**Background**

A builder of assembly machines for small electrical parts needs a pneumatic rotary gripper: two parallel fingers that pick up a part, turn it half a turn and set it down. It sits at the end of a light handling arm. The builder buys yearly lots for several machine types and wants one middle-priced unit for all of them.

**Goals**

- Double-acting grip: 12 N at each finger when closing at 0.5 MPa, with 3 mm of travel per finger.
- Parts up to 0.12 kg, in jaws that grip about 20 mm above the fingers' guide.
- Fingers bear 58 N along the turning axis.
- 180 degrees of swing, each end adjustable by 5 degrees, with the angle readable by eye.
- A quarter turn in 0.07 s, and at least 0.2 N m at 0.5 MPa.
- Up to 180 grip cycles a minute.
- Worn swing seals can be reached without taking the gripper apart.

**Constraints**

- 1,500 units a year.
- At most 46 mm wide, 60 mm deep and 120 mm high, everything included, and 350 g.
- Filtered air at 0.25 to 0.7 MPa, in a dry indoor plant. No hose may move with the fingers.
- Four M5 ports, all on the front.
- Mounting: a 37 h9 boss, 2 mm high, and four M4 threads on a 34 mm square at both ends; two M4 threads 24 mm apart on each side; two 4.5 mm through holes 32.6 mm apart from the front; 3 mm dowels at the sides and back.
- Jaws: two M2.5 threads per finger, 5.7 mm apart, the outer one 3 mm from the tip.
- Optional switches: 4 mm wide for the grip, 7 mm round for the swing.

The maker is a pneumatics firm with its own machining, grinding, moulding, presswork and assembly. Suppliers nearby extrude, cast, mould rubber, harden and plate.

**Design reasoning**

**What the part in the jaws asks of the air**

A 0.12 kg part weighs 1.2 N. Two jaws at 12 N hold 2.4 N at a friction of 0.1, which is twice the weight.

The swing needs little torque for the part itself. At 20 mm off the axis its inertia is 0.12 × 0.02² = 4.8 × 10⁻⁵ kg m², which 0.2 N m turns through 90 degrees in under 0.03 s. So air flow must set the swing time, and seal friction weighs more on the drive than the part does.

**One axis, stacked**

A swing drive beside the gripper would make a lower unit, but it needs gears or a belt between two axes, which add pieces and play. The brief allows 120 mm of height, so I stack everything on one axis. From below come the cap (8), boss (2), vane housing (15.5), port plate (12), body (35.5) and upper boss (2), and the fingers end 31.6 above that: 106.6 mm in all.

**A vane that pays for its seals**

A rack and pinion would also fit with a small pinion. It leaks and rubs less, but it needs cut teeth, racks and several bores. A single vane is one moving piece, so I take it.

The chamber is 24 in diameter and 12.5 high round an 8 mm hub. At 0.5 MPa it gives 0.5 × 12.5 × (24² − 7.94²) / 8 = 400 N mm, or 0.40 N m. I estimate seal drag at 0.14 N m, and 0.03 more from pressure, which leaves 0.24 N m at the head.

A PBT chamber stopper with a nitrile frame seal divides the two sides. The halves meet in one flat face, and the land inside its O-ring closes the chamber's wall.

A quarter turn moves 1.26 cm³. Choked air passes a 0.4 mm bore at about 200 m/s, counted at chamber density, which is 25 cm³/s ideal and about 18 with losses: 0.07 s. Each swing port therefore gets a pressed brass throttle with that bore.

**Air that crosses a turning joint**

Hoses to the head would twist with it, which the brief forbids. The gripper's shank instead runs through three O-rings in the body, with a ring passage between each pair. Two 1 mm holes in the shank pick up the air at any angle.

The grooves are 17.3 over a 14.6 land, so a 1.5 mm cord is squeezed 10 %. These rings alone cost about 0.08 N m, the largest single loss in the swing.

Two 15 × 21 × 4 bearings, 20.2 apart between centres, carry the shank. A shim chosen at assembly keeps the end float under 0.02.

**Stops on the gripper, not on the vane**

Stopping the vane against the chamber stopper would load resin and rubber, and could not be adjusted. A steel lever on the shank's tail carries one ear, which meets an M4 bolt at each end of the swing, 12.4 from the axis. One turn of a bolt shifts the end by about 3 degrees. At 0.7 MPa the net 0.39 N m presses with 31 N.

Vane and gripper are coupled by a 3.02 pin in a 3.06 fork slot. That play doesn't reach the end positions, because the ear sits on the gripper itself. The head has a tick every 5 degrees, read against a pointer on the switch guide.

**12 N from a 10 mm bore**

The piston runs inside the shank, and closing uses its rod side. With a 5 mm rod, 0.5 MPa gives 29.5 N. Two L-levers with arms of 7.5 and 7.3 turn that into 15.1 N at each finger, lowest in mid-travel. I expect about 12 N after friction. A 6 mm rod would start from 12.9 N and fall short.

A 45-degree wedge is simpler than levers. At a friction of 0.1 it leaves 14.7 × tan 39.3° = 12.0 N before the piston seal and rod packing take their share, so it loses.

A stroke of 3.37 mm moves each finger 3.2 mm free, since play can take 0.2 of it under load. A bolt head only 0.98 thick makes room for that stroke at the closing end, so the open piston's seal stays clear of the shank's upper air hole. A urethane bumper ends the opening stroke, and the piston bolt on the bore's floor ends the closing one.

**Balls under the fingers**

At 0.7 MPa a finger opens with about 28 N. Gripping 20 mm out, that puts about 24 N on each end ball. Plain slides would add friction just where the force is short. Each finger therefore rolls on two rows of six 1.5 mm balls, in gothic raceways.

Contact pressure at the end balls is estimated at 2,700 MPa, so rail and fingers are 420 stainless with hardened, ground raceways. A row has 10.6 mm of room for 9 mm of balls. The 1.6 mm left is half the finger's travel, which is what the balls roll.

**What 1,500 a year pays for**

The body's outline, its T-slot and its switch channels have one section throughout, so 6063 is extruded and sawn: about 60 m a year. Port plate and vane housing have features on many faces and are milled from 6061. The head is turned from 6061 and hard anodised, since the piston runs in it.

The switch guide, end cap, magnet lever and chamber stopper are moulded, guide and stopper with half a degree of draft. The vane's seal is moulded onto the vane, because it must not shift. Only the end plates, four to a unit, justify a stamping die. Bearings, balls, pins, O-rings, packings, magnets and screws are bought.

There are no cables inside. A ring magnet under the piston and a magnet on the vane shaft serve the optional switches.

**Putting it together, and getting back in**

1. The piston, with its cover, goes into the head from above, then circlip, levers and pivot pins.
2. The rail, with fingers and balls, drops over the lever tips.
3. This cartridge enters the body from above. Shim and stop lever close it from below.
4. The rotary unit is built on its own and offered up on two dowels, which enter before the pin meets the fork. Four M3 screws hold it.

The same four screws release it. With cap, fork, magnet lever and four more screws off, its halves part and the vane is changed together with its seal. The swivel rings lie deeper: to reach them the stop lever comes off and the cartridge is drawn out whole.

**Check against the brief**

- Width, depth, height: met. 41, about 51 with the stop bolts backed out, and 106.6 mm, against 46, 60 and 120.
- Mass: a little over 300 g by estimate; to be weighed.
- Closing force: about 12 N, with no margin; to be tested. If it falls short, the bore must grow.
- Finger travel: 3.2 mm free. Play can take 0.2 of it under load, which leaves 3.2 − 0.2 = 3.0 mm when pressing: met if the play is no more than that. The play is still to be measured.
- Payload: at 0.5 MPa a part at rest is held with twice its weight if the 12 N is reached; in the swing, to be tested. At 0.25 MPa less than 6 N is left, too little for 0.12 kg at a friction of 0.1: missed there with bare jaws, and the part can slip out. For work below 0.5 MPa the data sheet must therefore call for rubber-faced jaws; whether the builder accepts them is still to be asked. If the 15.1 − 12 = 3.1 N lost to friction doesn't fall with the pressure, 15.1 / 2 − 3.1 = 4.45 N is left, and to hold twice the weight the jaws need a friction of at least 2.4 / (2 × 4.45) = 0.27; the force at 0.25 MPa is to be measured.
- 58 N along the axis: to be tested. It puts 4.8 N on each of one finger's twelve balls if it acts over their middle, and more on the end balls if it doesn't. The bearings' axial rating is still to be confirmed.
- Swing of 180 degrees, adjustment and scale: met. 5 degrees takes 12.4 × tan 5° = 1.1 mm of a bolt that stands 6.1 out of its nut.
- Torque: 0.24 N m calculated; to be tested. At 0.25 MPa only 0.05 N m is left, so a stiff seal could stall the swing. Breakaway is to be measured there; if it's too high, the swivel rings need less squeeze.
- Quarter turn in 0.07 s: not shown, since the flow alone takes all of it and the start adds more. The throttles need a wider bore, to be sized by test.
- 180 cycles a minute: to be tested.
- Air at 0.7 MPa: the strength of housing, head and screws is still to be worked out.
- Still hoses, ports, mounting faces, jaw threads and room for the switches: met, with four M5 in the fixed front, 37 × 2 bosses, M4 at 34 and 24, 4.5 holes at 32.6, 3 mm dowel holes, M2.5 at 5.7 and 3 from the tip, 4.2 mm channels and 7 mm holes. Whether each switch sees its magnet is to be tested.
- Access to seals: met, though a unit mounted by its lower end must first come off the machine.
- Price: not costed.

Three weak spots remain. The stops have no cushion: a 0.12 kg part 20 mm off the axis brings 0.012 J at the average speed, so such loads will need slower swings until the stops are tested. That misses the 0.07 s: the shock must be worked out, and cushions added if the stops can't take it. Opening gives only about 16 N, which matters to anyone gripping from inside. Long jaws load the end balls hard, so a longest jaw must be worked out before release.

design.py (build123d, millimetres) builds the pieces and their assembly, and ends with product, the parts list, where each made piece names the folder of its shop programs. Its other words: bodies: what moves as one, the first standing still; joins: how the copies of a body hold; joints: a tree, each at 0 in the pose drawn; flexible: thin and springy; stops: copies that meet at the end of a range; loops: pins that close a linkage; order: each copy with the way it comes from, and how far; show: about six seconds of the product at work; stands: false if it is held, hung or bolted down; mounted: what a wall, door or bench holds; along: threaded on before the wire is fixed; in_place: wound, tied or threaded where it sits; carries: the load of its use; yearly: how many are made in a year; spec: the ratings, loads, sizes and flows of such a product; drives: what moves each axis; tools: tool points with their payload. Part 1 of 2:

FILE: design.py
"""Pneumatic rotary gripper, size 10, double acting, 180 degrees: a parallel gripper cartridge turned by a vane actuator."""
import math

from build123d import *


# ---- Standard threads and screws
PITCH = {1.6: 0.35, 2.5: 0.45, 3: 0.5, 4: 0.7, 5: 0.8}
CAP_HEAD = {1.6: (3, 1.5), 2.5: (4.5, 2), 3: (5.5, 2.5)}  # ISO 4762: head diameter, key
SET_KEY = {2.5: 1.3, 3: 1.5, 4: 2}  # ISO 4026
RUN_OUT = 2  # pitches of drilled hole beyond a blind thread
MOUTH, SMALL_MOUTH = 0.25, 0.1  # countersink at a thread's mouth; where the walls are thin
REAM_SHORT = 0.5  # a reamer stops so far before the end of its hole
EDGE = 0.3  # edge break and lead-in
DRAFT = 1
END_FLOAT = 0.1  # of the vane shaft in its bearings, so that no screw preloads them

BOSS_D, BOSS_H, BOSS_EDGE = 37, 2, 0.5  # 37 h9 locating boss at each end
MOUNT_M, MOUNT_DEPTH, MOUNT_PITCH, SIDE_PITCH = 4, 6, 34, 24  # M4 at both ends and both sides
THROUGH_D, THROUGH_X, THROUGH_Z, THROUGH_CB, THROUGH_CB_DEPTH = 4.5, 16.3, 17.1, 8, 2.5
DOWEL_D, DOWEL_DEPTH, DOWEL_SLOT_L, DOWEL_SLOT_DEPTH, DOWEL_SLOT_Z = 3, 4, 5.6, 3, 10.5  # 3 H9
PORT_M, PORT_DEPTH = 5, 5  # M5 x 0.8 air ports

# ---- Main body; heights from its underside
BODY_W, FRONT, BACK, BODY_H, BODY_CORNER = 41, -21, 20.5, 35.5, 2.4
BAND_W, BAND_DEPTH = 14.6, 0.5
SLOT_MOUTH, SLOT_W, SLOT_LIP, SLOT_FLOOR = 14, 15.6, 0.9, -13.6
CHANNEL_W, CHANNEL_X, CHANNEL_Y = 4.2, 3.9, -12.9
LEVER_ROOM_D, LEVER_ROOM_H = 32, 12.5
BIG_BEARING, BIG_SEAT_D, LOW_SEAT_Z = (15, 21, 4), 20.99, 17.3  # 6702, pressed into 21 M7 seats
SHIM = (15.1, 17, 0.2)  # under the lower inner ring; chosen from 0.05 to 0.6 thick to leave under 0.02 of end float
SEAT_RELIEF_D, SEAT_RELIEF = 18.5, 0.2  # clears the inner ring
SWIVEL_BORE, SWIVEL_RING, SWIVEL_GROOVE_D, SWIVEL_GROOVE_W = 15.1, (14.5, 1.5), 17.3, 2  # 10% squeeze; groove JS8, seal land js8
SWIVEL_RING_Z = (20.1, 26.05, 31.8)
PASSAGE_D, PASSAGE_W, PASSAGE_Z = 16.5, 2.3, {-1: 23.15, 1: 28.9}  # ring passages: left opens, right closes
GRIP_PORT_X, GRIP_PORT_Z = 11.2, {-1: 23.2, 1: 27.8}
AIRWAY_D, AIRWAY_END = 2, 1  # drillings from the ports to the passages
PLUG_D, PLUG_SEAT_D, PLUG_SEAT_DEPTH = 2.381, 2.3, 2  # a 3/32 inch ball, 0.08 tight in a reamed seat
SIDE_THREAD_Z = {-1: 29.2, 1: 23.7}
SIDE_DOWEL_Z = {-1: 31.3, 1: 21.7}
BACK_DOWEL_Z = 29.2
STOP_M, STOP_L, STOP_X, STOP_Z, NUT_AF, NUT_H, NUT_TURN = 4, 25, 12.4, 9.8, 6, 2.4, 30
UNIT_M, UNIT_L, UNIT_X, UNIT_Y, UNIT_THREAD = 3, 18, 17.25, 10.75, 7
# Two dowels line up vane housing, port plate and body, one way round only; they enter the body before the fork meets its pin
UNIT_PIN, UNIT_PIN_HOLES, UNIT_PIN_LOW, UNIT_PIN_SLIP_D, UNIT_PIN_DEPTH = (3, 20), [(11.5, 16), (-11.5, -17)], 3, 3.03, 5.5

# ---- Switch guide; heights from the main body's underside
GUIDE_W, GUIDE_PLAY, GUIDE_Z0, GUIDE_Z1 = 15.4, 0.1, 0.5, 34.3
GUIDE_BAR, GUIDE_STEP_Z, GUIDE_TOE = 2.2, 14.8, 3
GUIDE_RIB, GUIDE_WALL = (1.8, 2.8), (1, 1.4)  # plain, and with the lips above the step
GUIDE_LIP_DEPTH = 3.4  # the holder that comes with each switch goes in below the step and slides up behind the lips
GUIDE_BACK, GUIDE_BACK_R = -9.8, 10.4  # wall that shuts the lever room and clears the stopper lever
POINTER_W, POINTER_H, POINTER_T, GUIDE_NOTCH = 2.2, 3.8, 0.2, (2, 0.7)

# ---- Rotary unit; heights from the joint between its halves
UNIT_W, UNIT_BACK, UNIT_CORNER, PLATE_H, HOUSING_H = 40, 20, 2, 12, 15.5  # the plate is flush with the body, the housing steps in
PILOT_D, PILOT_H = 31.9, 1  # enters the lever room
CHAMBER_D, CHAMBER_H, CHAMBER_R = 24, 12.5, 1.5
CHAMBER_FLARE, CHAMBER_FLARE_R = 0.08, 4  # lead-in of each half, 0.8 long; lip and stopper seal fill it
# The halves meet in one flat face, whose land inside the O-ring's groove shuts the chamber's wall
JOINT_RING, JOINT_GROOVE_D, JOINT_GROOVE_H = (26.5, 1), (26.1, 28.7), 0.8
SMALL_BEARING, COLLAR_Z, SHAFT_HOLE_D = (5, 8, 2.5), 9.25, 6.8  # MR85
SMALL_SEAT_Z = COLLAR_Z + SMALL_BEARING[2] + END_FLOAT / 2
JOIN_M, JOIN_L, JOIN_R, JOIN_CB, JOIN_SEAT_Z, JOIN_THREAD = 3, 12, 16.5, 6, 8, 5
CLEAR_M3 = 3.4
SWING_PORT_X, SWING_PORT_Z = 5.5, 6
PORT_FLOOR, SWING_AIRWAY_END = PORT_DEPTH + RUN_OUT * PITCH[PORT_M], -9.2  # the airways open beside the chamber stopper
JET_D, JET_SEAT_D, JET_L, JET_EDGE = 2.54, 2.5, 2, 0.2  # fixed throttle in the floor of each port
JET_BORE, JET_BORE_L, JET_BACK_D = 0.4, 0.8, 1.2  # lets 1.26 cm3, a quarter turn, out in 0.07 s
RECESS_R, RECESS_MOUTH, RECESS_FLARE = 3.2, 9.4, 1.6
SWITCH_D, SWITCH_X, SWITCH_Z, SWITCH_DEPTH = 7, 10, -10.5, 26
SWITCH_GROOVE_D, SWITCH_GROOVE_W, SWITCH_GROOVE_IN = 7.6, 0.8, 0.8
CAP_SEAT_D, CAP_SEAT_H, CAP_GROOVE_D, CAP_GROOVE_W = 30.6, 2.8, 31.8, 1.5

# ---- End cap
CAP_D, CAP_END_D, CAP_H, CAP_WALL, CAP_R = 30.4, 28.6, 8, 1.2, 1
CAP_TABS, CAP_TAB_ANGLE, CAP_TAB_SPAN, CAP_SLIT_W, CAP_SLIT_Z = 4, -59, 20, 1, 4.6
BARB, BARB_LEAD, BARB_LAND, BARB_RETURN = 0.5, 0.8, 0.1, 35  # both faces slope, so that a hand pulls the cap off

# ---- Vane shaft, its vane toward -x; heights from the middle of the chamber
SHAFT_D, SHAFT_TOP, SHAFT_END, SHAFT_FLAT = 5.005, 19.3, -21.7, 2  # 5 k5
STUB_D, STUB_FLAT, FLAT_END_Z = 4, 1.5, -15  # the stopper guide sits on the shoulder under the stub, the retainer on the end of its flat
HUB_D, HUB_H, COLLAR_D = 7.94, 18.1, 5.8
SHAFT_RING, SHAFT_RING_Z, SHAFT_GROOVE_D, SHAFT_GROOVE_Z = (6, 1), 7.8, 6.2, (5.4, 8.55)
CUFF_D, CUFF_Z, CUFF_END, CUFF_RAMP = 8.2, 6.35, 7.05, 0.2  # rubber cuffs keep air from passing round the hub's ends
BLADE_R, BLADE_H, BLADE_T, BLADE_ROOT, BLADE_HOLE_D, BLADE_HOLE_R = 9.5, 8, 2, 2.6, 2.5, 7.2
VANE_T, VANE_GAP, LIP_W, LIP_SQUEEZE = 4.6, 0.3, 0.8, 0.2

# ---- Chamber stopper
DIVIDER_W, DIVIDER_NOSE, DIVIDER_KNEE, DIVIDER_GAP = 10.4, 5.2, -6.5, 0.2
DIVIDER_GROOVE_W, DIVIDER_SEAL_T, DIVIDER_SEAL_W, DIVIDER_SQUEEZE = 2.1, 1.5, 1.6, 0.25
DIVIDER_PIN, DIVIDER_PIN_X, DIVIDER_PIN_Y, DIVIDER_PIN_DEPTH, DIVIDER_HOLE = (2, 16), 3.1, -8.2, 2, 2.15
DIVIDER_SLIP_D = 2.1  # in the port plate
DIVIDER_FLOOR = DIVIDER_SQUEEZE - DIVIDER_SEAL_W  # of the groove, from the chamber's walls
DIVIDER_SEAL_EDGE = 0.5  # the bevels keep the seal's flash off its crest

# ---- Magnet lever; heights from the shaft's end
MAGNET, MAGNET_POCKET_D, MAGNET_BEAD_D, MAGNET_R, MAGNET_Z = (4, 3), 3.92, 3.8, SWITCH_X, 3
MAGNET_HUB_D, MAGNET_HUB_H, MAGNET_FLOOR, MAGNET_PLAY = 8, 6.4, 1.2, 0.15
MAGNET_ARM_T, MAGNET_ARM_H, MAGNET_EYE_D, MAGNET_EYE_T = 2.4, 4, 6, 5
MAGNET_BOSS_D, MAGNET_BOSS_X, MAGNET_BOSS_Z, MAGNET_SCREW, MAGNET_SCREW_HOLE = 7, 8, 2.6, (2.5, 6), 2.7
INSERT_D, INSERT_L, INSERT_DEPTH = 3.5, 4, 5  # heat-set brass thread of the set screw; the shaft's flat takes the torque

# ---- Stopper lever; heights from the cartridge's tail
STOP_DISC_D, STOP_DISC_T, STOP_RIM_D, STOP_RIM_H, STOP_RECESS_D = 20, 4.2, 17, 1, 15.02
EAR_W, EAR_R, EAR_ROOT = 9, 15.2, 2.5  # the one ear of the 180 degree lever
TAIL_M, TAIL_L, TAIL_PCD, TAIL_CB, TAIL_CB_DEPTH, TAIL_THREAD, TAIL_RUN_OUT = 3, 6, 10, 6, 3, 5.6, 1.6
DRIVE_PIN, DRIVE_PIN_HOLE, DRIVE_PIN_DEPTH, DRIVE_PIN_R = (3.02, 8), 3, 3.3, 8.5  # pressed down to the floor of its hole
CLOCK_PIN, CLOCK_ANGLE, CLOCK_IN_LEVER, CLOCK_IN_TAIL = (2, 5), 60, 2.1, 3.1  # clocks the ear to the scale
CLOCK_SLOT_L, CLOCK_SLOT_W, CLOCK_SLOT_DEPTH = 2.6, 2.02, 2.4  # radial, so that the rim alone centres the lever

# ---- Stopper guide and lever retainer
FORK_T, FORK_Z, FORK_W, FORK_HEEL, FORK_FACE, FORK_ROOT, FORK_SEAT_D = 5, 14, 14, -5, 1.3, 2.5, 4.04
FORK_NOSE_W, FORK_NOSE, FORK_SLOT_W, FORK_SLOT_R, FORK_EDGE = 8, -11, 3.06, 7.6, 0.2
RETAINER_SIZE = (16, 6)
RETAINER_T, RETAINER_M, RETAINER_L, RETAINER_PITCH, RETAINER_HOLE, RETAINER_THREAD = 3, 2.5, 6, 9.2, 2.9, 4.5
FLAT_TOP_Z = FORK_Z + (FORK_T - RETAINER_SIZE[1]) / 2

# ---- Head with shank; heights from its shoulder on the upper bearing
HEAD_D, HEAD_Z0, HEAD_Z1, HEAD_EDGE, SHOULDER_D = 31, 0.7, 17.8, 0.5, 17
JOURNAL_D, LAND_D, LAND_Z0, LAND_Z1, TAIL_Z, RAMP = 15, 14.6, -19.5, -4.2, -25.4, 0.6  # journals 15 js5, a push fit
BORE_D, BORE_FLOOR, POCKET_D, POCKET_FLOOR = 10, -17.95, 4.5, -23.5
COVER_D, COVER_PLAY, COVER_Z, COVER_H = 11, 0.04, -2.9, 6.1
COVER_RING, COVER_GROOVE_D, COVER_GROOVE_W, COVER_GROOVE_Z = (10.8, 1.2), 12.9, 1.6, 1.6
CLIP_D, CLIP_BORE, CLIP_T, CLIP_GROOVE_W, CLIP_GAP, CLIP_EYE_D, CLIP_EYE_ANGLE = 11.4, 8.2, 1, 1.1, 3, 0.8, 30  # groove to DIN 472
FEED_D, FEED_Z = 1, (-15.2, -7.9)  # air holes below and above the piston
LEVER_SLOT_W, LEVER_SLOT_L, LEVER_SLOT_Z = 3.1, 26, 5.2
PIVOT_Y, PIVOT_Z, PIVOT_PIN, PIVOT_END, KNOCK_D = 7.5, 8.8, (3, 16), 8.4, 2.5
PIVOT_SCREW, PIVOT_THREAD_X = (4, 4), -7
LOCK_SCREW, LOCK_Z, SPOT_D, SPOT_X = (3, 3), 14.9, 4, -11.8
TICK_STEP, TICK_LONG_STEP, TICK_Z, TICK_L, TICK_LONG, TICK_W = 5, 45, 1.7, 2.9, 4.3, 0.25
TICK_GROUP, TICK_ANGLE = 60, 60

# ---- Piston; heights from its underside, which is drawn at the open end of the stroke
PISTON_Z, STROKE = -11.5, 3.37
PIN_DROP = 1.675  # of the rod's pin under the pivots, when shut; the last 0.2 takes up the linkage's play, so that the fingers still press at the closed gap of 11.2
PIN_RISE = STROKE - PIN_DROP  # of the rod's pin over the pivots, when open
PISTON_D, PISTON_H, NECK_D, NECK_H, ROD_D, ROD_TOP = 9.9, 3.6, 8, 7.6, 4.97, 23.9
PISTON_GROOVE_D, PISTON_GROOVE_Z, PISTON_GROOVE_W, PISTON_SEAL_W, PISTON_SQUEEZE = 5.6, 0.9, 1.8, 1.4, 0.3
ROD_PIN, ROD_PIN_HOLE, ROD_PIN_MOUTH = (2.02, 5), 2, 0.2  # as long as the rod is thick: a flat ram presses it flush and stops on the rod
ROD_SLOT_W, ROD_SLOT_DEPTH = 2.1, 4.8
BOLT_M, BOLT_L, BOLT_THREAD, BOLT_HEAD_D, BOLT_HEAD_H = 3, 5, 6, 9.4, 0.98
BOLT_RELIEF_D, BOLT_RELIEF_W, BOLT_KEY, BOLT_KEY_DEPTH, BOLT_PILOT = 2.3, 1.2, 2.5, 1.6, (2.45, 2.1)
RING_MAGNET, MAGNET_SEAT = (5.5, 9.5, 2), (5.4, 2.1)  # the bolt seats on the piston, not on the brittle magnet
BUMPER_T = 1
ROD_BORE, PACKING_D, PACKING_H, PACKING_GROOVE_W, PACKING_Z, PACKING_SQUEEZE = 5, 8, 2.2, 2.5, 1.2, 0.15
COVER_MOUTH_D, COVER_MOUTH_EDGE = 5.8, 0.2  # the packing folds in through this mouth, and the air reaches its lips

# ---- Finger levers; x runs from the pivot to the rod, y to the finger
LEVER_T, LEVER_HUB_D, LEVER_BORE = 3, 5, 3.03
FORK_ARM_Z, FORK_ARM_W, FORK_ARM_L, FORK_ARM_SLOT, FORK_ARM_SLOT_X = (0.05, 1), 3.8, 8.6, 2.1, 7.1
TIP_ARM, TIP_D, TIP_T, TIP_NECK_W, TIP_ROOT_W, LEVER_FILLET = 7.3, 2.42, 1.4, 1.1, 4.4, 0.9
LEVER_STEP_X, TIP_STEP_Y = 4, 2.9
LEVER_ANGLE, SHUT_ANGLE = [math.degrees(math.atan(rise / PIVOT_Y)) for rise in (PIN_RISE, STROKE - PIN_RISE)]
FINGER_OUT = TIP_ARM * math.sin(math.radians(LEVER_ANGLE))
FINGER_TRAVEL = FINGER_OUT + TIP_ARM * math.sin(math.radians(SHUT_ANGLE))

# ---- Guide rail; heights from its underside
RAIL_Z, RAIL_W, RAIL_PLAY, RAIL_L, RAIL_H, RAIL_END_R = 12.4, 16, 0.1, 29, 5.9, 15.2
RAIL_CHANNEL_W, RAIL_FLOOR, RAIL_SLOT_W, RAIL_SLOT_L = 6.2, 2.8, 2, 7
RAIL_M, RAIL_SCREW_L, RAIL_X, RAIL_Y, RAIL_HOLE, RAIL_CB, RAIL_CB_DEPTH, RAIL_THREAD = 1.6, 8, 5.9, 10.5, 1.8, 3.2, 1.8, 4.6
RAIL_NICK = 0.5  # V-groove along the side of the set screws
RAIL_RELIEF = (6, 0.6)  # room over the rod and the forks while the bumper gives
BALL_D, BALL_X, BALL_Z, BALLS = 1.5, 2.75, 4.6, 6
# Gothic raceways: two arcs that hug the ball and touch it at 45 degrees; the balls are graded to leave no play
RACE_R = 0.54 * BALL_D
RACE_OFFSET = (RACE_R - BALL_D / 2) * math.sin(math.radians(45))  # of each arc's centre from the ball's, across and in height

# ---- Fingers, from the middle of the lever socket at the height of the balls; +y is outward
FINGER_W, FINGER_T, FINGER_IN, FINGER_TOP, FINGER_EDGE = 5, 4, -0.5, 14.6, 0.2
FINGER_ROOT = 0.8  # round for a 1.5 mm cutter
BASE_Y0, BASE_Y1, BASE_Z0, BASE_Z1 = -4.9, 5.7, -1.5, 2.3
SOCKET_W, SOCKET_R, SOCKET_TOP = 2.5, 0.55, 1.4
JAW_M, JAW_FROM_TIP, JAW_PITCH, JAW_MOUTH = 2.5, 3, 5.7, 0.15  # jaw threads of size 10
END_T, END_EAR, END_HOLE, END_R = 0.4, 3.4, 1.7, 0.3
PIP_D, PIP_H, PIP_X, PIP_Z = 0.8, 0.2, 1.35, 1.45  # two half-sheared pips keep each end plate from turning
PIP_HOLE_D, PIP_HOLE_DEPTH = 0.85, 0.4
END_M, END_L, END_THREAD, END_HEAD_D, END_HEAD_H = 1.6, 2, 2.2, 2.4, 0.5

# ---- Levels in the product
Z_SPLIT = CAP_H + BOSS_H + HOUSING_H
Z_BODY = Z_SPLIT + PLATE_H
Z_HEAD = Z_BODY + BODY_H + BOSS_H
Z_TAIL = Z_HEAD + TAIL_Z
Z_PISTON = Z_HEAD + PISTON_Z
Z_PIVOT = Z_HEAD + PIVOT_Z
Z_RAIL = Z_HEAD + RAIL_Z
Z_BALLS = Z_RAIL + BALL_Z
ROD_PIN_Z = PIVOT_Z + PIN_RISE - PISTON_Z
BALL_PITCH = (BASE_Y1 - BASE_Y0) / BALLS  # a row has 1.6 of room to roll and needs half the finger's travel
FINGER_Y = PIVOT_Y + FINGER_OUT
PIVOT_X0 = PIVOT_END - REAM_SHORT - PIVOT_PIN[1]
SWING = 180

# ---- Hole patterns
SIDES = (-1, 1)
MOUNT_HOLES = [(i * MOUNT_PITCH / 2, j * MOUNT_PITCH / 2) for i in SIDES for j in SIDES]
UNIT_HOLES = [(i * UNIT_X, j * UNIT_Y) for i in SIDES for j in SIDES]
JOIN_HOLES = [(JOIN_R, 0), (0, JOIN_R), (-JOIN_R, 0), (0, -JOIN_R)]
DIVIDER_HOLES = [(i * DIVIDER_PIN_X, DIVIDER_PIN_Y) for i in SIDES]
RAIL_HOLES = [(i * RAIL_X, j * RAIL_Y) for i in SIDES for j in SIDES]
TAIL_HOLES = [(TAIL_PCD / 2 * math.cos(math.radians(a)), TAIL_PCD / 2 * math.sin(math.radians(a))) for a in (0, 120, 240)]
CLOCK_HOLE = (TAIL_PCD / 2 * math.cos(math.radians(CLOCK_ANGLE)), TAIL_PCD / 2 * math.sin(math.radians(CLOCK_ANGLE)))
PIPS = [(side * PIP_X, PIP_Z) for side in SIDES]
JAW_Z = (FINGER_TOP - JAW_FROM_TIP, FINGER_TOP - JAW_FROM_TIP - JAW_PITCH)

UP = (Align.CENTER, Align.CENTER, Align.MIN)
DOWN = (Align.CENTER, Align.CENTER, Align.MAX)
PX, NX, PY, NY, PZ, NZ = (1, 0, 0), (-1, 0, 0), (0, 1, 0), (0, -1, 0), (0, 0, 1), (0, 0, -1)


# ---------------------------------------------------------------- features
def facing(normal, *points):
    """Places at the points whose z axis is the normal."""
    return [Plane(origin=p, z_dir=normal).location for p in points]


def level(z, points):
    return [(x, y, z) for x, y in points]


def drilled(d, depth):
    """A hole below each current place."""
    Cylinder(d / 2, depth, align=DOWN, mode=Mode.SUBTRACT)


def sunk(d, lead=MOUTH):
    """A 90 degree lead-in at the mouth of a hole."""
    Cone(d / 2 - lead, d / 2 + lead, 2 * lead, align=DOWN, mode=Mode.SUBTRACT)


def tapped(m, depth, run_out=RUN_OUT, lead=MOUTH):
    """A thread at its major diameter, over the rest of its core hole."""
    drilled(m - PITCH[m], depth + run_out * PITCH[m])
    drilled(m, depth)
    if lead:
        sunk(m, lead)


def half_section(points):
    """The face between (diameter, z) points, to be revolved about z."""
    with BuildSketch(Plane.XZ) as section:
        with BuildLine():
            Polyline([(d / 2, z) for d, z in points], close=True)
        make_face()
    return section.sketch


def ring_cut(d, z, width):
    with Locations((0, 0, z)):
        Cylinder(d / 2, width, mode=Mode.SUBTRACT)


def near(shapes, test):
    return [s for s in shapes if test(s)]


# ---------------------------------------------------------------- main body
def block_outline(width=BODY_W, back=BACK, corner=BODY_CORNER):
    """Body, port plate and vane housing share their front."""
    with BuildSketch() as outline:
        with Locations((0, (FRONT + back) / 2)):
            Rectangle(width, back - FRONT)
        chamfer(outline.vertices(), corner)
    return outline.sketch


def body_outline():
    with BuildSketch() as outline:
        add(block_outline())
        for place, turn in (((BODY_W / 2, 0), 90), ((0, BACK), 180), ((-BODY_W / 2, 0), 270)):
            with Locations(Location(place, turn)):
                Trapezoid(BAND_W, BAND_DEPTH, 45, align=(Align.CENTER, Align.MIN), mode=Mode.SUBTRACT)
    return outline.sketch


def switch_channels():
    with BuildSketch() as channels:
        with Locations([(side * CHANNEL_X, CHANNEL_Y) for side in SIDES]):
            Circle(CHANNEL_W / 2)
            Rectangle(CHANNEL_W, CHANNEL_W, align=(Align.CENTER, Align.MAX))
    return channels.sketch


def switch_slot():
    """The T-slot of the switch guide, with two switch channels in its floor."""
    with BuildSketch() as slot:
        with Locations((0, SLOT_FLOOR)):
            Rectangle(SLOT_MOUTH, SLOT_FLOOR - FRONT + 1, align=(Align.CENTER, Align.MAX))
            Rectangle(SLOT_W, SLOT_FLOOR - FRONT - SLOT_LIP, align=(Align.CENTER, Align.MAX))
        add(switch_channels())
    return slot.sketch


def make_main_body():
    top = BODY_H + BOSS_H
    seat_d, seat_w = BIG_SEAT_D, BIG_BEARING[2]
    with BuildPart() as body:
        extrude(body_outline(), BODY_H)
        chamfer(body.edges().group_by(Axis.Z)[0] + body.edges().group_by(Axis.Z)[-1], EDGE)
        with Locations((0, 0, BODY_H)):
            Cylinder(BOSS_D / 2, BOSS_H, align=UP)
        chamfer(body.edges().sort_by(Axis.Z)[-1], BOSS_EDGE)
        extrude(switch_slot(), top, mode=Mode.SUBTRACT)
        # lever room, bearing seats and the bore of the air swivel
        revolve(half_section([
            (0, 0), (LEVER_ROOM_D + 2 * EDGE, 0), (LEVER_ROOM_D, EDGE), (LEVER_ROOM_D, LEVER_ROOM_H),
            (seat_d + 2 * EDGE, LEVER_ROOM_H), (seat_d, LEVER_ROOM_H + EDGE), (seat_d, LOW_SEAT_Z),
            (SEAT_RELIEF_D, LOW_SEAT_Z), (SEAT_RELIEF_D, LOW_SEAT_Z + SEAT_RELIEF), (SWIVEL_BORE, LOW_SEAT_Z + SEAT_RELIEF),
            (SWIVEL_BORE, top - seat_w - SEAT_RELIEF - EDGE), (SWIVEL_BORE + 2 * EDGE, top - seat_w - SEAT_RELIEF),
            (SEAT_RELIEF_D, top - seat_w - SEAT_RELIEF), (SEAT_RELIEF_D, top - seat_w),
            (seat_d, top - seat_w), (seat_d, top - EDGE), (seat_d + 2 * EDGE, top), (0, top)]), Axis.Z, mode=Mode.SUBTRACT)
        for z in SWIVEL_RING_Z:
            ring_cut(SWIVEL_GROOVE_D, z, SWIVEL_GROOVE_W)
        # finger ports, each drilled through to its ring passage
        for side in SIDES:
            ring_cut(PASSAGE_D, PASSAGE_Z[side], PASSAGE_W)
            with Locations(facing(NY, (side * GRIP_PORT_X, FRONT, GRIP_PORT_Z[side]))):
                tapped(PORT_M, PORT_DEPTH)
            with Locations(facing(NY, (side * GRIP_PORT_X, FRONT, PASSAGE_Z[side]))):
                drilled(AIRWAY_D, AIRWAY_END - FRONT)
            with Locations(facing((side, 0, 0), (side * BODY_W / 2, 0, PASSAGE_Z[side]))):
                drilled(AIRWAY_D, BODY_W / 2)
                drilled(PLUG_SEAT_D, BAND_DEPTH + PLUG_SEAT_DEPTH)
        # front: mounting holes and the threads of the adjusting bolts
        with Locations(facing(NY, *[(side * THROUGH_X, FRONT, THROUGH_Z) for side in SIDES])):
            drilled(THROUGH_D, BACK - FRONT)
            drilled(THROUGH_CB, THROUGH_CB_DEPTH)
        with Locations(facing(NY, *[(side * STOP_X, FRONT, STOP_Z) for side in SIDES])):
            tapped(STOP_M, -FRONT - EAR_W / 2, run_out=0)
        # sides and back: mounting threads, dowel holes and slots
        for side in SIDES:
            with Locations(facing((side, 0, 0), *[(side * BODY_W / 2, j * SIDE_PITCH / 2, SIDE_THREAD_Z[side]) for j in SIDES])):
                tapped(MOUNT_M, MOUNT_DEPTH)
        for normal, reach, z in ((NX, BODY_W / 2, SIDE_DOWEL_Z[-1]), (PX, BODY_W / 2, SIDE_DOWEL_Z[1]), (PY, BACK, BACK_DOWEL_Z)):
            band = Plane(origin=Vector(normal) * (reach - BAND_DEPTH), x_dir=PZ, z_dir=normal)
            with Locations(band.location * Pos(z, 0)):
                drilled(DOWEL_D, DOWEL_DEPTH + REAM_SHORT)
                sunk(DOWEL_D)
            with BuildSketch(band):
                with Locations((DOWEL_SLOT_Z, 0)):
                    SlotOverall(DOWEL_SLOT_L, DOWEL_D)
            extrude(amount=-DOWEL_SLOT_DEPTH, mode=Mode.SUBTRACT)
            chamfer(body.edges(Select.LAST).filter_by(band).group_by(Axis((0, 0, 0), normal))[-1], MOUTH)
        # ends
        with Locations(level(BODY_H, MOUNT_HOLES)):
            tapped(MOUNT_M, MOUNT_DEPTH)
        with Locations(facing(NZ, *level(0, UNIT_HOLES))):
            tapped(UNIT_M, UNIT_THREAD)
        with Locations(facing(NZ, *level(0, UNIT_PIN_HOLES))):
            drilled(UNIT_PIN_SLIP_D, UNIT_PIN_DEPTH + REAM_SHORT)
            sunk(UNIT_PIN_SLIP_D, EDGE)
    return body.part


GUIDE_FACE = FRONT + SLOT_LIP + GUIDE_PLAY
GUIDE_PARTING = SLOT_FLOOR - GUIDE_PLAY
GUIDE_BACK_H = LEVER_ROOM_H - PILOT_H - 2 * GUIDE_PLAY


def guide_windows():
    """The two switch windows, wider below the step; drawn on the guide's face."""
    with BuildSketch(Plane.XZ.offset(-GUIDE_FACE)) as windows:
        low, high = GUIDE_Z0 + GUIDE_BAR, GUIDE_Z1 - GUIDE_BAR
        (rib0, rib1), (wall0, wall1) = [r / 2 for r in GUIDE_RIB], [GUIDE_W / 2 - w for w in GUIDE_WALL]
        Polygon((rib0, low), (wall0, low), (wall0, GUIDE_STEP_Z - 1), (wall1, GUIDE_STEP_Z), (wall1, high), (rib1, high),
                (rib1, GUIDE_STEP_Z), (rib0, GUIDE_STEP_Z - 1), align=None)
        mirror(about=Plane.YZ)
    return windows.sketch


def holder_grooves():
    """The room behind the lips, in which a switch's holder slides; the switch's set screw jacks it against them."""
    with BuildPart() as grooves:
        with BuildSketch(Plane.XZ.offset(-GUIDE_PARTING)):
            with Locations((GUIDE_RIB[0] / 2, GUIDE_STEP_Z - 1)):
                Rectangle((GUIDE_W - GUIDE_RIB[0]) / 2 - GUIDE_WALL[0], GUIDE_Z1 - GUIDE_BAR - GUIDE_STEP_Z + 1, align=Align.MIN)
            mirror(about=Plane.YZ)
        extrude(amount=GUIDE_PARTING - GUIDE_FACE - GUIDE_LIP_DEPTH, taper=DRAFT / 2)
    return grooves.part


def guide_channels():
    """The body's two switch channels run on, level, down the guide's back."""
    with BuildPart() as channels:
        with BuildSketch(Plane.XY.offset(GUIDE_Z0 + GUIDE_BAR + GUIDE_PLAY)):
            add(switch_channels())
        extrude(amount=LEVER_ROOM_H - GUIDE_Z0 - GUIDE_BAR)
    return channels.part


def make_switch_guide():
    parting = Plane.XZ.offset(-GUIDE_PARTING)
    with BuildPart() as guide:
        with BuildSketch(parting):
            with Locations((0, GUIDE_Z0)):
                Rectangle(GUIDE_W, GUIDE_Z1 - GUIDE_Z0, align=(Align.CENTER, Align.MIN))
                Rectangle(*GUIDE_NOTCH, align=(Align.CENTER, Align.MIN), mode=Mode.SUBTRACT)
        extrude(amount=GUIDE_PARTING - GUIDE_FACE, taper=DRAFT / 2)
        # the back stands on the port plate's pilot and under the roof of the lever room
        with BuildSketch(parting):
            with Locations((0, PILOT_H)):
                Rectangle(GUIDE_W, GUIDE_BACK_H, align=(Align.CENTER, Align.MIN))
        extrude(amount=GUIDE_PARTING - GUIDE_BACK, taper=DRAFT / 2)
        Cylinder(GUIDE_BACK_R, LEVER_ROOM_H, align=UP, mode=Mode.SUBTRACT)
        with Locations((0, GUIDE_FACE + GUIDE_TOE, PILOT_H)):
            Box(2 * GUIDE_W, GUIDE_W, PILOT_H, align=(Align.CENTER, Align.MIN, Align.MAX), mode=Mode.SUBTRACT)
        for window in guide_windows().faces():
            extrude(window, GUIDE_PARTING - GUIDE_FACE, dir=PY, taper=DRAFT / 2, mode=Mode.SUBTRACT)
        add([holder_grooves(), guide_channels()], mode=Mode.SUBTRACT)
        # pointer for the head's scale
        with BuildSketch(Plane.XZ.offset(-GUIDE_FACE)):
            tip = GUIDE_Z1 - 2 * POINTER_T
            Polygon((0, tip), (-POINTER_W / 2, tip - POINTER_H), (POINTER_W / 2, tip - POINTER_H), align=None)
        extrude(amount=POINTER_T)
    return guide.part


# ---------------------------------------------------------------- rotary unit
def unit_outline():
    return block_outline(UNIT_W, UNIT_BACK, UNIT_CORNER)


def chamber_section():
    """The vane chamber with the bore for shaft seals and bearings, through both halves."""
    with BuildSketch(Plane.XZ) as section:
        RectangleRounded(CHAMBER_D, CHAMBER_H, CHAMBER_R)
        with Locations((CHAMBER_D / 2 + CHAMBER_FLARE - CHAMBER_FLARE_R, 0)):
            Circle(CHAMBER_FLARE_R)
        Rectangle(SMALL_BEARING[1], 2 * SMALL_SEAT_Z)
        Rectangle(SHAFT_HOLE_D, 2 * (HOUSING_H + BOSS_H))
        with Locations([(0, side * CHAMBER_H / 2) for side in SIDES]):
            RegularPolygon(SMALL_BEARING[1] / 2 + EDGE, 4)
        Rectangle(CHAMBER_D, 4 * HOUSING_H, align=(Align.MIN, Align.CENTER), mode=Mode.INTERSECT)
    return section.sketch


def make_port_plate():
    with BuildPart() as plate:
        extrude(block_outline(), PLATE_H)
        chamfer(plate.edges().group_by(Axis.Z)[0] + plate.edges().group_by(Axis.Z)[-1], EDGE)
        with Locations((0, 0, PLATE_H)):
            Cylinder(PILOT_D / 2, PILOT_H, align=UP)
        chamfer(plate.edges().sort_by(Axis.Z)[-1], EDGE)
        revolve(chamber_section(), Axis.Z, mode=Mode.SUBTRACT)
        with Locations(level(PLATE_H + PILOT_H, JOIN_HOLES)):
            drilled(CLEAR_M3, PLATE_H + PILOT_H)
            drilled(JOIN_CB, PLATE_H + PILOT_H - JOIN_SEAT_Z)
        with Locations(level(PLATE_H, UNIT_HOLES)):
            drilled(CLEAR_M3, PLATE_H)
        with Locations(facing(NZ, *level(0, UNIT_PIN_HOLES))):
            drilled(UNIT_PIN[0], PLATE_H)
            sunk(UNIT_PIN[0], EDGE)
        with Locations(facing(NZ, *level(CHAMBER_H / 2, DIVIDER_HOLES))):
            drilled(DIVIDER_SLIP_D, DIVIDER_PIN_DEPTH + REAM_SHORT)
            sunk(DIVIDER_SLIP_D)
        # ports A (left, clockwise) and B, each with the seat of its throttle
        with Locations(facing(NY, *[(side * SWING_PORT_X, FRONT, SWING_PORT_Z) for side in SIDES])):
            tapped(PORT_M, PORT_DEPTH)
            drilled(JET_SEAT_D, PORT_FLOOR + JET_L)
            drilled(AIRWAY_D, SWING_AIRWAY_END - FRONT)
    return plate.part


def make_throttle():
    with BuildPart() as jet:
        Cylinder(JET_D / 2, JET_L, align=UP)
        chamfer(jet.edges().sort_by(Axis.Z)[-1], JET_EDGE)
        with Locations((0, 0, JET_L)):
            drilled(JET_BACK_D, JET_L - JET_BORE_L)
            drilled(JET_BORE, JET_L)
    return jet.part


def screw_recesses():
    """Room for the heads of the four unit screws, flared toward the sides."""
    with BuildSketch() as recess:
        side, knee = UNIT_W / 2, UNIT_W / 2 - RECESS_FLARE
        with Locations((0, UNIT_Y), (0, -UNIT_Y)):
            with Locations((UNIT_X, 0)):
                Circle(RECESS_R)
            Polygon((UNIT_X, -RECESS_R), (knee, -RECESS_R), (side, -RECESS_MOUTH / 2), (side + 1, -RECESS_MOUTH / 2),
                    (side + 1, RECESS_MOUTH / 2), (side, RECESS_MOUTH / 2), (knee, RECESS_R), (UNIT_X, RECESS_R), align=None)
        mirror(about=Plane.YZ)
    return recess.sketch


def make_vane_housing():
    end = -HOUSING_H - BOSS_H
    with BuildPart() as housing:
        extrude(unit_outline(), -HOUSING_H)
        chamfer(housing.edges().group_by(Axis.Z)[0] + housing.edges().group_by(Axis.Z)[-1], EDGE)
        with Locations((0, 0, -HOUSING_H)):
            Cylinder(BOSS_D / 2, BOSS_H, align=DOWN)
        chamfer(housing.edges().sort_by(Axis.Z)[0], BOSS_EDGE)
        extrude(screw_recesses(), end, dir=PZ, mode=Mode.SUBTRACT)
        revolve(chamber_section(), Axis.Z, mode=Mode.SUBTRACT)
        inner, outer = JOINT_GROOVE_D
        revolve(half_section([(inner, 0), (inner, -JOINT_GROOVE_H), (outer, -JOINT_GROOVE_H), (outer, 0)]), Axis.Z, mode=Mode.SUBTRACT)
        with Locations(level(0, UNIT_PIN_HOLES)):
            drilled(UNIT_PIN[0], UNIT_PIN_LOW + REAM_SHORT)
            sunk(UNIT_PIN[0], EDGE)
        with Locations(level(0, JOIN_HOLES)):
            tapped(JOIN_M, JOIN_THREAD, lead=SMALL_MOUTH)
        with Locations(level(-CHAMBER_H / 2, DIVIDER_HOLES)):
            drilled(DIVIDER_PIN[0], DIVIDER_PIN_DEPTH + REAM_SHORT)
        # underside: the cap's seat and snap groove, and the mounting threads
        with Locations(facing(NZ, (0, 0, end))):
            drilled(CAP_SEAT_D, CAP_SEAT_H)
            sunk(CAP_SEAT_D, EDGE)
        ring_cut(CAP_GROOVE_D, end + CAP_SEAT_H - CAP_GROOVE_W / 2, CAP_GROOVE_W)
        with Locations(facing(NZ, *level(-HOUSING_H, MOUNT_HOLES))):
            tapped(MOUNT_M, MOUNT_DEPTH)
        # holes for the swing switches, with a groove for the clip of their cases
        with Locations(facing(NY, *[(side * SWITCH_X, FRONT, SWITCH_Z) for side in SIDES])):
            drilled(SWITCH_D, SWITCH_DEPTH)
            with Locations((0, 0, -SWITCH_GROOVE_IN)):
                drilled(SWITCH_GROOVE_D, SWITCH_GROOVE_W)
    return housing.part


CAP_TOP = CAP_H + CAP_SEAT_H
BARB_Z = CAP_TOP - BARB_LEAD - BARB_LAND


def cap_section(wall=0):
    """Half the cap's outside, or with a wall the room inside it."""
    with BuildSketch(Plane.XZ) as section:
        rim = CAP_D / 2 - wall
        Polygon((0, wall), (CAP_END_D / 2 - wall, wall), (rim, CAP_H), (rim, CAP_TOP), (0, CAP_TOP), align=None)
        fillet(section.vertices().group_by(Axis.Y)[0].sort_by(Axis.X)[-1], CAP_R - wall / 3)
    return section.sketch


def make_end_cap():
    with BuildPart() as cap:
        revolve(cap_section(), Axis.Z)
        foot = BARB_Z - BARB / math.tan(math.radians(BARB_RETURN))
        barb = half_section([(CAP_D - CAP_WALL, foot), (CAP_D, foot), (CAP_D + 2 * BARB, BARB_Z),
                             (CAP_D + 2 * BARB, BARB_Z + BARB_LAND), (CAP_D, CAP_TOP), (CAP_D - CAP_WALL, CAP_TOP)])
        for tab in range(CAP_TABS):
            revolve(barb.rotate(Axis.Z, CAP_TAB_ANGLE + tab * 360 / CAP_TABS - CAP_TAB_SPAN / 2), Axis.Z, CAP_TAB_SPAN)
        revolve(cap_section(CAP_WALL), Axis.Z, mode=Mode.SUBTRACT)
        # a slit on each side frees the tabs
        slits = [CAP_TAB_ANGLE + tab * 360 / CAP_TABS + side * CAP_TAB_SPAN / 2 for tab in range(CAP_TABS) for side in SIDES]
        with BuildSketch(*[Plane.YZ.rotated((0, 0, angle)).offset(CAP_END_D / 2 - 2 * CAP_WALL) for angle in slits]):
            with Locations((0, CAP_TOP)):
                SlotOverall(2 * (CAP_TOP - CAP_SLIT_Z), CAP_SLIT_W, rotation=90)
        extrude(amount=4 * CAP_WALL, mode=Mode.SUBTRACT)
    return cap.part


def blade_outline(root=BLADE_ROOT):
    with BuildSketch() as outline:
        Rectangle(BLADE_R, BLADE_T, align=(Align.MAX, Align.CENTER))
        Circle(HUB_D / 2)
        fillet(near(outline.vertices(), lambda v: -HUB_D / 2 < v.X < 0 and abs(abs(v.Y) - BLADE_T / 2) < 0.01), root)
    return outline.sketch


def make_vane_shaft():
    inner, outer = SHAFT_GROOVE_Z
    half = [(HUB_D, inner), (SHAFT_GROOVE_D, inner), (SHAFT_GROOVE_D, outer), (HUB_D, outer), (HUB_D, HUB_H / 2),
            (COLLAR_D, HUB_H / 2), (COLLAR_D, COLLAR_Z), (SHAFT_D, COLLAR_Z)]
    with BuildPart() as shaft:
        revolve(half_section([(0, SHAFT_END), (SHAFT_D - 2 * EDGE, SHAFT_END), (SHAFT_D, SHAFT_END + EDGE),
                              *[(d, -z) for d, z in reversed(half)], *half,
                              (SHAFT_D, FORK_Z - SMALL_MOUTH), (SHAFT_D - 2 * SMALL_MOUTH, FORK_Z), (STUB_D, FORK_Z),
                              (STUB_D, SHAFT_TOP - EDGE), (STUB_D - 2 * EDGE, SHAFT_TOP), (0, SHAFT_TOP)]), Axis.Z)
        extrude(blade_outline(), BLADE_H / 2, both=True)
        # the rubber keys through this hole
        with Locations(facing(PY, (-BLADE_HOLE_R, HUB_D / 2, 0))):
            drilled(BLADE_HOLE_D, HUB_D)
        for flat, z, way in ((STUB_FLAT, FLAT_TOP_Z, Align.MIN), (SHAFT_FLAT, FLAT_END_Z, Align.MAX)):
            with Locations((flat, 0, z)):
                Box(SHAFT_D, SHAFT_D, 2 * SHAFT_D, align=(Align.MIN, Align.CENTER, way), mode=Mode.SUBTRACT)
    return shaft.part


def chamber_solid(grow):
    """The chamber, so much larger all round."""
    with BuildPart() as room:
        Cylinder(CHAMBER_D / 2 + grow, CHAMBER_H + 2 * grow)
        fillet(room.edges().filter_by(GeomType.CIRCLE), CHAMBER_R + grow)
    return room.part


def vane_pad():
    """The rubber round the vane: a pad that clears the chamber, a lip that wipes it, and a cuff at each end of the hub."""
    root = SHAFT_GROOVE_Z[0]
    cuff = [(0, root), (HUB_D, root), (HUB_D, CUFF_Z - CUFF_RAMP), (CUFF_D, CUFF_Z), (CUFF_D, CUFF_END - CUFF_RAMP), (HUB_D, CUFF_END), (0, CUFF_END)]
    with BuildPart() as pad:
        for side in SIDES:
            revolve(half_section([(d, side * z) for d, z in cuff]), Axis.Z)
        for thickness, grow in ((VANE_T, -VANE_GAP), (LIP_W, LIP_SQUEEZE)):
            with BuildPart():
                add(chamber_solid(grow))
                Box(CHAMBER_D, thickness, 2 * CHAMBER_H, align=(Align.MAX, Align.CENTER, Align.CENTER), mode=Mode.INTERSECT)
    return pad.part


def make_vane_seal():
    with BuildPart() as seal:
        add(vane_pad())
        add(make_vane_shaft(), mode=Mode.SUBTRACT)
    return seal.part


def divider_frame(grow):
    """The chamber's radial section in front of the hub, so much larger all round."""
    with BuildSketch(Plane.YZ) as frame:
        with Locations((-(CHAMBER_D + HUB_D) / 4, 0)):
            Rectangle((CHAMBER_D - HUB_D) / 2 + 2 * grow, CHAMBER_H + 2 * grow)
        fillet(frame.vertices().group_by(Axis.X)[0], max(CHAMBER_R + grow, 0.5))
    return frame.sketch


def make_chamber_stopper(stock=0):
    """The seal's groove is moulded with stock and then milled, so that no parting line crosses it."""
    with BuildPart() as stopper:
        with BuildSketch():
            nose = -math.sqrt(HUB_D ** 2 - DIVIDER_NOSE ** 2) / 2
            Polygon((DIVIDER_NOSE / 2, nose), (-DIVIDER_NOSE / 2, nose), (-DIVIDER_W / 2, DIVIDER_KNEE), (-DIVIDER_W / 2, -CHAMBER_D),
                    (DIVIDER_W / 2, -CHAMBER_D), (DIVIDER_W / 2, DIVIDER_KNEE), align=None)
            Circle(HUB_D / 2 + DIVIDER_GAP, mode=Mode.SUBTRACT)
            Circle(CHAMBER_D / 2 - DIVIDER_GAP, mode=Mode.INTERSECT)
        extrude(amount=CHAMBER_H / 2 - DIVIDER_GAP / 2, taper=DRAFT / 2)
        fillet(stopper.faces().sort_by(Axis.Z)[-1].edges().sort_by(Axis.Y)[0], CHAMBER_R)
        mirror(about=Plane.XY)
        with BuildPart(mode=Mode.SUBTRACT):
            extrude(divider_frame(1), DIVIDER_GROOVE_W / 2 - stock, both=True)
            extrude(divider_frame(DIVIDER_FLOOR + stock), DIVIDER_GROOVE_W / 2, both=True, mode=Mode.SUBTRACT)
        with Locations(level(CHAMBER_H / 2, DIVIDER_HOLES)):
            drilled(DIVIDER_HOLE, CHAMBER_H)
    return stopper.part


def make_stopper_seal():
    with BuildPart() as seal:
        extrude(divider_frame(DIVIDER_SQUEEZE), DIVIDER_SEAL_T / 2, both=True)
        chamfer(seal.edges().group_by(Axis.X)[0] + seal.edges().group_by(Axis.X)[-1], DIVIDER_SEAL_EDGE)
        extrude(divider_frame(DIVIDER_FLOOR), DIVIDER_SEAL_T / 2, both=True, mode=Mode.SUBTRACT)
    return seal.part


def magnet_lever_bore():
    with BuildPart() as bore:
        with BuildSketch():
            Circle((SHAFT_D + MAGNET_PLAY) / 2)
            with Locations((SHAFT_FLAT + MAGNET_PLAY / 2, 0)):
                Rectangle(SHAFT_D, SHAFT_D, align=(Align.MIN, Align.CENTER), mode=Mode.SUBTRACT)
        extrude(amount=MAGNET_HUB_H)
    return bore.part


def magnet_pocket():
    """The magnet's seat, with a bead that closes behind it."""
    half, mouth = MAGNET[1] / 2, MAGNET_EYE_T / 2
    with BuildPart() as pocket:
        revolve(half_section([(0, -half), (MAGNET_POCKET_D, -half), (MAGNET_POCKET_D, half), (MAGNET_BEAD_D, half + EDGE / 2),
                              (MAGNET_BEAD_D, mouth - 2 * EDGE), (MAGNET[0] + EDGE, mouth), (0, mouth)]), Axis.Z)
    return pocket.part


def magnet_screw_way():
    """The insert's seat, and the set screw's way on to the shaft's flat."""
    with BuildPart() as way:
        with Locations(facing(PX, (MAGNET_BOSS_X, 0, MAGNET_BOSS_Z))):
            Cylinder(INSERT_D / 2, INSERT_DEPTH, align=DOWN)
            Cylinder(MAGNET_SCREW_HOLE / 2, MAGNET_BOSS_X - SHAFT_FLAT - MAGNET_PLAY / 2, align=DOWN)
    return way.part


def make_magnet_lever():
    with BuildPart() as lever:
        with Locations((0, 0, -MAGNET_FLOOR)):
            Cylinder(MAGNET_HUB_D / 2, MAGNET_HUB_H + MAGNET_FLOOR, align=UP)
        with Locations((0, 0, MAGNET_Z)):
            Box(MAGNET_R, MAGNET_ARM_T, MAGNET_ARM_H, align=(Align.MAX, Align.CENTER, Align.CENTER))
        with Locations(facing(PX, (0, 0, MAGNET_BOSS_Z))):
            Cylinder(MAGNET_BOSS_D / 2, MAGNET_BOSS_X, align=UP)
        with Locations(facing(PY, (-MAGNET_R, 0, MAGNET_Z))):
            Cylinder(MAGNET_EYE_D / 2, MAGNET_EYE_T)
            add(magnet_pocket(), mode=Mode.SUBTRACT)
        add([magnet_lever_bore(), magnet_screw_way()], mode=Mode.SUBTRACT)
    return lever.part


# ---------------------------------------------------------------- coupling and stops
def fork_outline(slot=FORK_SLOT_W):
    with BuildSketch() as outline:
        with Locations((FORK_FACE, 0)):
            Rectangle(FORK_FACE - FORK_HEEL, FORK_W, align=(Align.MAX, Align.CENTER))
            Rectangle(FORK_FACE - FORK_NOSE, FORK_NOSE_W, align=(Align.MAX, Align.CENTER))
        fillet(near(outline.vertices(), lambda v: abs(v.X - FORK_HEEL) < 0.01 and abs(v.Y) < FORK_W / 2 - 0.1), FORK_ROOT)
        fillet(outline.vertices().group_by(Axis.X)[0], 1)
        if slot:
            with Locations((SHAFT_D, 0)):
                SlotCenterToCenter(2 * SHAFT_D, FORK_SEAT_D, mode=Mode.SUBTRACT)
            with Locations((FORK_NOSE, 0)):
                SlotCenterToCenter(2 * (-FORK_NOSE - FORK_SLOT_R), slot, mode=Mode.SUBTRACT)
    return outline.sketch


def make_stopper_guide():
    with BuildPart() as fork:
        extrude(fork_outline(), FORK_T)
        chamfer(fork.edges().group_by(Axis.Z)[-1], EDGE)
        chamfer(fork.edges().group_by(Axis.Z)[0], FORK_EDGE)
        with Locations(facing(PX, *[(FORK_FACE, side * RETAINER_PITCH / 2, FORK_T / 2) for side in SIDES])):
            tapped(RETAINER_M, RETAINER_THREAD, lead=SMALL_MOUTH)
    return fork.part


def retainer_outline():
    with BuildSketch() as outline:
        RectangleRounded(*RETAINER_SIZE, 1)
    return outline.sketch


def make_lever_retainer():
    with BuildPart() as retainer:
        extrude(retainer_outline(), RETAINER_T)
        with Locations([(side * RETAINER_PITCH / 2, 0, RETAINER_T) for side in SIDES]):
            drilled(RETAINER_HOLE, RETAINER_T)
    return retainer.part

def stop_outline(root=EAR_ROOT):
    with BuildSketch() as outline:
        Rectangle(EAR_R, EAR_W, align=(Align.MAX, Align.CENTER))
        Circle(EAR_R, mode=Mode.INTERSECT)
        Circle(STOP_DISC_D / 2)
        fillet(near(outline.vertices(), lambda v: -STOP_DISC_D / 2 < v.X < 0), root)
    return outline.sketch


def clock_slot():
    with BuildSketch() as outline:
        with Locations(CLOCK_HOLE):
            SlotOverall(CLOCK_SLOT_L, CLOCK_SLOT_W, rotation=CLOCK_ANGLE)
    return outline.sketch


def make_stopper_lever():
    with BuildPart() as lever:
        extrude(stop_outline(), -STOP_DISC_T)
        # the rim centres on the tail and, through the shim, keeps the cartridge in its bearings
        Cylinder(STOP_RIM_D / 2, STOP_RIM_H, align=UP)
        Cylinder(STOP_RECESS_D / 2, STOP_RIM_H, align=UP, mode=Mode.SUBTRACT)
        with Locations(facing(NZ, *level(-STOP_DISC_T, TAIL_HOLES))):
            drilled(CLEAR_M3, STOP_DISC_T)
            drilled(TAIL_CB, TAIL_CB_DEPTH)
        with Locations(facing(NZ, (-DRIVE_PIN_R, 0, -STOP_DISC_T))):
            drilled(DRIVE_PIN_HOLE, DRIVE_PIN_DEPTH)
            sunk(DRIVE_PIN_HOLE, EDGE)
        extrude(clock_slot(), -CLOCK_SLOT_DEPTH, mode=Mode.SUBTRACT)
    return lever.part


# ---------------------------------------------------------------- gripper cartridge
def head_profile():
    """The outside as (diameter, z), from the tail up."""
    return [(JOURNAL_D - 2 * EDGE, TAIL_Z), (JOURNAL_D, TAIL_Z + BOSS_EDGE), (JOURNAL_D, LAND_Z0 - RAMP), (LAND_D, LAND_Z0),
            (LAND_D, LAND_Z1), (JOURNAL_D, LAND_Z1 + RAMP), (JOURNAL_D, 0), (SHOULDER_D, 0), (SHOULDER_D + 2 * HEAD_Z0, HEAD_Z0),
            (HEAD_D - 2 * HEAD_EDGE, HEAD_Z0), (HEAD_D, HEAD_Z0 + HEAD_EDGE), (HEAD_D, HEAD_Z1 - HEAD_EDGE), (HEAD_D - 2 * HEAD_EDGE, HEAD_Z1)]


def bore_profile():
    """Cover seat and cylinder bore as (diameter, z), from the top down, each with its lead-in."""
    return [(COVER_D + 2 * EDGE, HEAD_Z1), (COVER_D + 2 * EDGE, RAIL_Z), (COVER_D, RAIL_Z - RAMP), (COVER_D, COVER_Z),
            (BORE_D + 2 * EDGE, COVER_Z), (BORE_D, COVER_Z - RAMP), (BORE_D, BORE_FLOOR)]


TICK_SPREAD = math.tan(math.radians(TICK_ANGLE / 2))


def ticks(index):
    """The group of the scale at that angle, turned to face +x: (x, y) of each tick's root, and its length. All are equally wide."""
    group = []
    for angle in range(-TICK_GROUP // 2, TICK_GROUP // 2, TICK_STEP):
        cos, sin = math.cos(math.radians(angle)), math.sin(math.radians(angle))
        x = HEAD_D / 2 * cos - TICK_W / 2 * cos / TICK_SPREAD
        y = HEAD_D / 2 * sin + TICK_W / 2 * sin * TICK_SPREAD
        group.append((x, y, TICK_L if (index + angle) % TICK_LONG_STEP else TICK_LONG))
    return group


def make_head():
    with BuildPart() as dial:
        for index in range(0, 360, TICK_GROUP):
            for x, y, length in ticks(index):
                with BuildSketch(Plane.XY.offset(TICK_Z).rotated((0, 0, index))):
                    Polygon((x, y), (x + 1, y - TICK_SPREAD), (x + 1, y + TICK_SPREAD), align=None)
                extrude(amount=length)
    with BuildPart() as head:
        revolve(half_section([(0, TAIL_Z), *head_profile(), *bore_profile(), (POCKET_D, BORE_FLOOR), (POCKET_D, POCKET_FLOOR), (0, POCKET_FLOOR)]), Axis.Z)
        ring_cut(COVER_GROOVE_D, COVER_GROOVE_Z, COVER_GROOVE_W)
        ring_cut(CLIP_D, COVER_Z + COVER_H + CLIP_GROOVE_W / 2, CLIP_GROOVE_W)
        with Locations(facing(PX, *[(LAND_D / 2 + 1, 0, z) for z in FEED_Z])):
            drilled(FEED_D, LAND_D / 2)
        with Locations(facing(NZ, *level(TAIL_Z, TAIL_HOLES))):
            tapped(TAIL_M, TAIL_THREAD, run_out=TAIL_RUN_OUT, lead=SMALL_MOUTH)
        with Locations(facing(NZ, (*CLOCK_HOLE, TAIL_Z))):
            drilled(CLOCK_PIN[0], CLOCK_IN_TAIL + REAM_SHORT)
        # seat of the rail, and the slot for the levers under it
        with Locations((0, 0, RAIL_Z)):
            Box(RAIL_W, 2 * HEAD_D, HEAD_Z1, align=UP, mode=Mode.SUBTRACT)
        with BuildSketch(Plane.XY.offset(LEVER_SLOT_Z)):
            SlotOverall(LEVER_SLOT_L, LEVER_SLOT_W, rotation=90)
        extrude(amount=HEAD_Z1, mode=Mode.SUBTRACT)
        with Locations(level(RAIL_Z, RAIL_HOLES)):
            tapped(RAIL_M, RAIL_THREAD, lead=SMALL_MOUTH)
        # from the left: pivot pins with their set screws, and the rail's set screws
        with Locations(facing(NX, *[(-HEAD_D / 2, side * PIVOT_Y, PIVOT_Z) for side in SIDES])):
            drilled(KNOCK_D, HEAD_D)
            drilled(PIVOT_PIN[0], HEAD_D / 2 + PIVOT_END)
            tapped(PIVOT_SCREW[0], HEAD_D / 2 + PIVOT_THREAD_X, lead=0)
        with Locations(facing(NX, *[(-HEAD_D / 2, side * PIVOT_Y, LOCK_Z) for side in SIDES])):
            drilled(LOCK_SCREW[0], HEAD_D / 2)
            drilled(SPOT_D, HEAD_D / 2 + SPOT_X)
        add(dial.part, mode=Mode.SUBTRACT)
    return head.part


def rod_profile():
    """The outside as (diameter, z), from the piston's underside up; the seal groove comes later."""
    return [(PISTON_D - 2 * EDGE, 0), (PISTON_D, EDGE), (PISTON_D, PISTON_H - EDGE), (PISTON_D - 2 * EDGE, PISTON_H), (NECK_D, PISTON_H),
            (NECK_D, NECK_H), (ROD_D, NECK_H), (ROD_D, ROD_TOP - RAMP), (ROD_D - 2 * EDGE, ROD_TOP)]


def make_piston_rod():
    with BuildPart() as rod:
        revolve(half_section([(0, 0), *rod_profile(), (0, ROD_TOP)]), Axis.Z)
        low, high = PISTON_GROOVE_Z, PISTON_GROOVE_Z + PISTON_GROOVE_W
        revolve(half_section([(PISTON_GROOVE_D, low), (BORE_D, low), (BORE_D, high), (PISTON_GROOVE_D, high)]), Axis.Z, mode=Mode.SUBTRACT)
        with Locations(facing(NZ, (0, 0, 0))):
            tapped(BOLT_M, BOLT_THREAD)
        with Locations((0, 0, ROD_TOP)):
            Box(ROD_SLOT_W, 2 * ROD_D, ROD_SLOT_DEPTH, align=DOWN, mode=Mode.SUBTRACT)
        with Locations(facing(PX, (ROD_D / 2, 0, ROD_PIN_Z))):
            drilled(ROD_PIN_HOLE, 2 * ROD_D)
            sunk(ROD_PIN_HOLE, ROD_PIN_MOUTH)
    return rod.part


def make_piston_bolt():
    seat_d, seat_h = MAGNET_SEAT
    end = -seat_h - BOLT_HEAD_H
    with BuildPart() as bolt:
        revolve(half_section([(0, end), (BOLT_HEAD_D - 2 * EDGE, end), (BOLT_HEAD_D, end + EDGE), (BOLT_HEAD_D, -seat_h), (seat_d, -seat_h),
                              (seat_d, 0), (BOLT_RELIEF_D, 0), (BOLT_RELIEF_D, BOLT_RELIEF_W), (BOLT_M, BOLT_RELIEF_W),
                              (BOLT_M, BOLT_L - EDGE), (BOLT_M - 2 * EDGE, BOLT_L), (0, BOLT_L)]), Axis.Z)
        with BuildSketch(Plane.XY.offset(end)):
            RegularPolygon(BOLT_KEY / 2, 6, major_radius=False)
        extrude(amount=BOLT_KEY_DEPTH, mode=Mode.SUBTRACT)
        with Locations(facing(NZ, (0, 0, end))):
            drilled(*BOLT_PILOT)
    return bolt.part


def make_rod_cover():
    outside = COVER_D - COVER_PLAY
    with BuildPart() as cover:
        revolve(half_section([(ROD_BORE, 0), (outside - 2 * EDGE, 0), (outside, EDGE), (outside, COVER_H), (ROD_BORE, COVER_H)]), Axis.Z)
        with Locations(facing(NZ, (0, 0, 0))):
            drilled(COVER_MOUTH_D, PACKING_Z + PACKING_GROOVE_W)
            sunk(COVER_MOUTH_D, COVER_MOUTH_EDGE)
        ring_cut(PACKING_D, PACKING_Z + PACKING_GROOVE_W / 2, PACKING_GROOVE_W)
    return cover.part


def lever_outline():
    with BuildSketch() as outline:
        Circle(LEVER_HUB_D / 2)
        Rectangle(FORK_ARM_L, FORK_ARM_W, align=(Align.MIN, Align.CENTER))
        Polygon((-TIP_ROOT_W / 2, 0), (TIP_ROOT_W / 2, 0), (TIP_NECK_W / 2, TIP_ARM), (-TIP_NECK_W / 2, TIP_ARM), align=None)
        with Locations((0, TIP_ARM)):
            Circle(TIP_D / 2)
        fillet(near(outline.vertices(), lambda v: v.X < FORK_ARM_L - 1), LEVER_FILLET)
        with Locations((FORK_ARM_L, 0)):
            SlotCenterToCenter(2 * (FORK_ARM_L - FORK_ARM_SLOT_X), FORK_ARM_SLOT, mode=Mode.SUBTRACT)
        chamfer(near(outline.vertices().group_by(Axis.X)[-1], lambda v: abs(v.Y) < FORK_ARM_SLOT / 2 + 0.1), EDGE)
    return outline.sketch
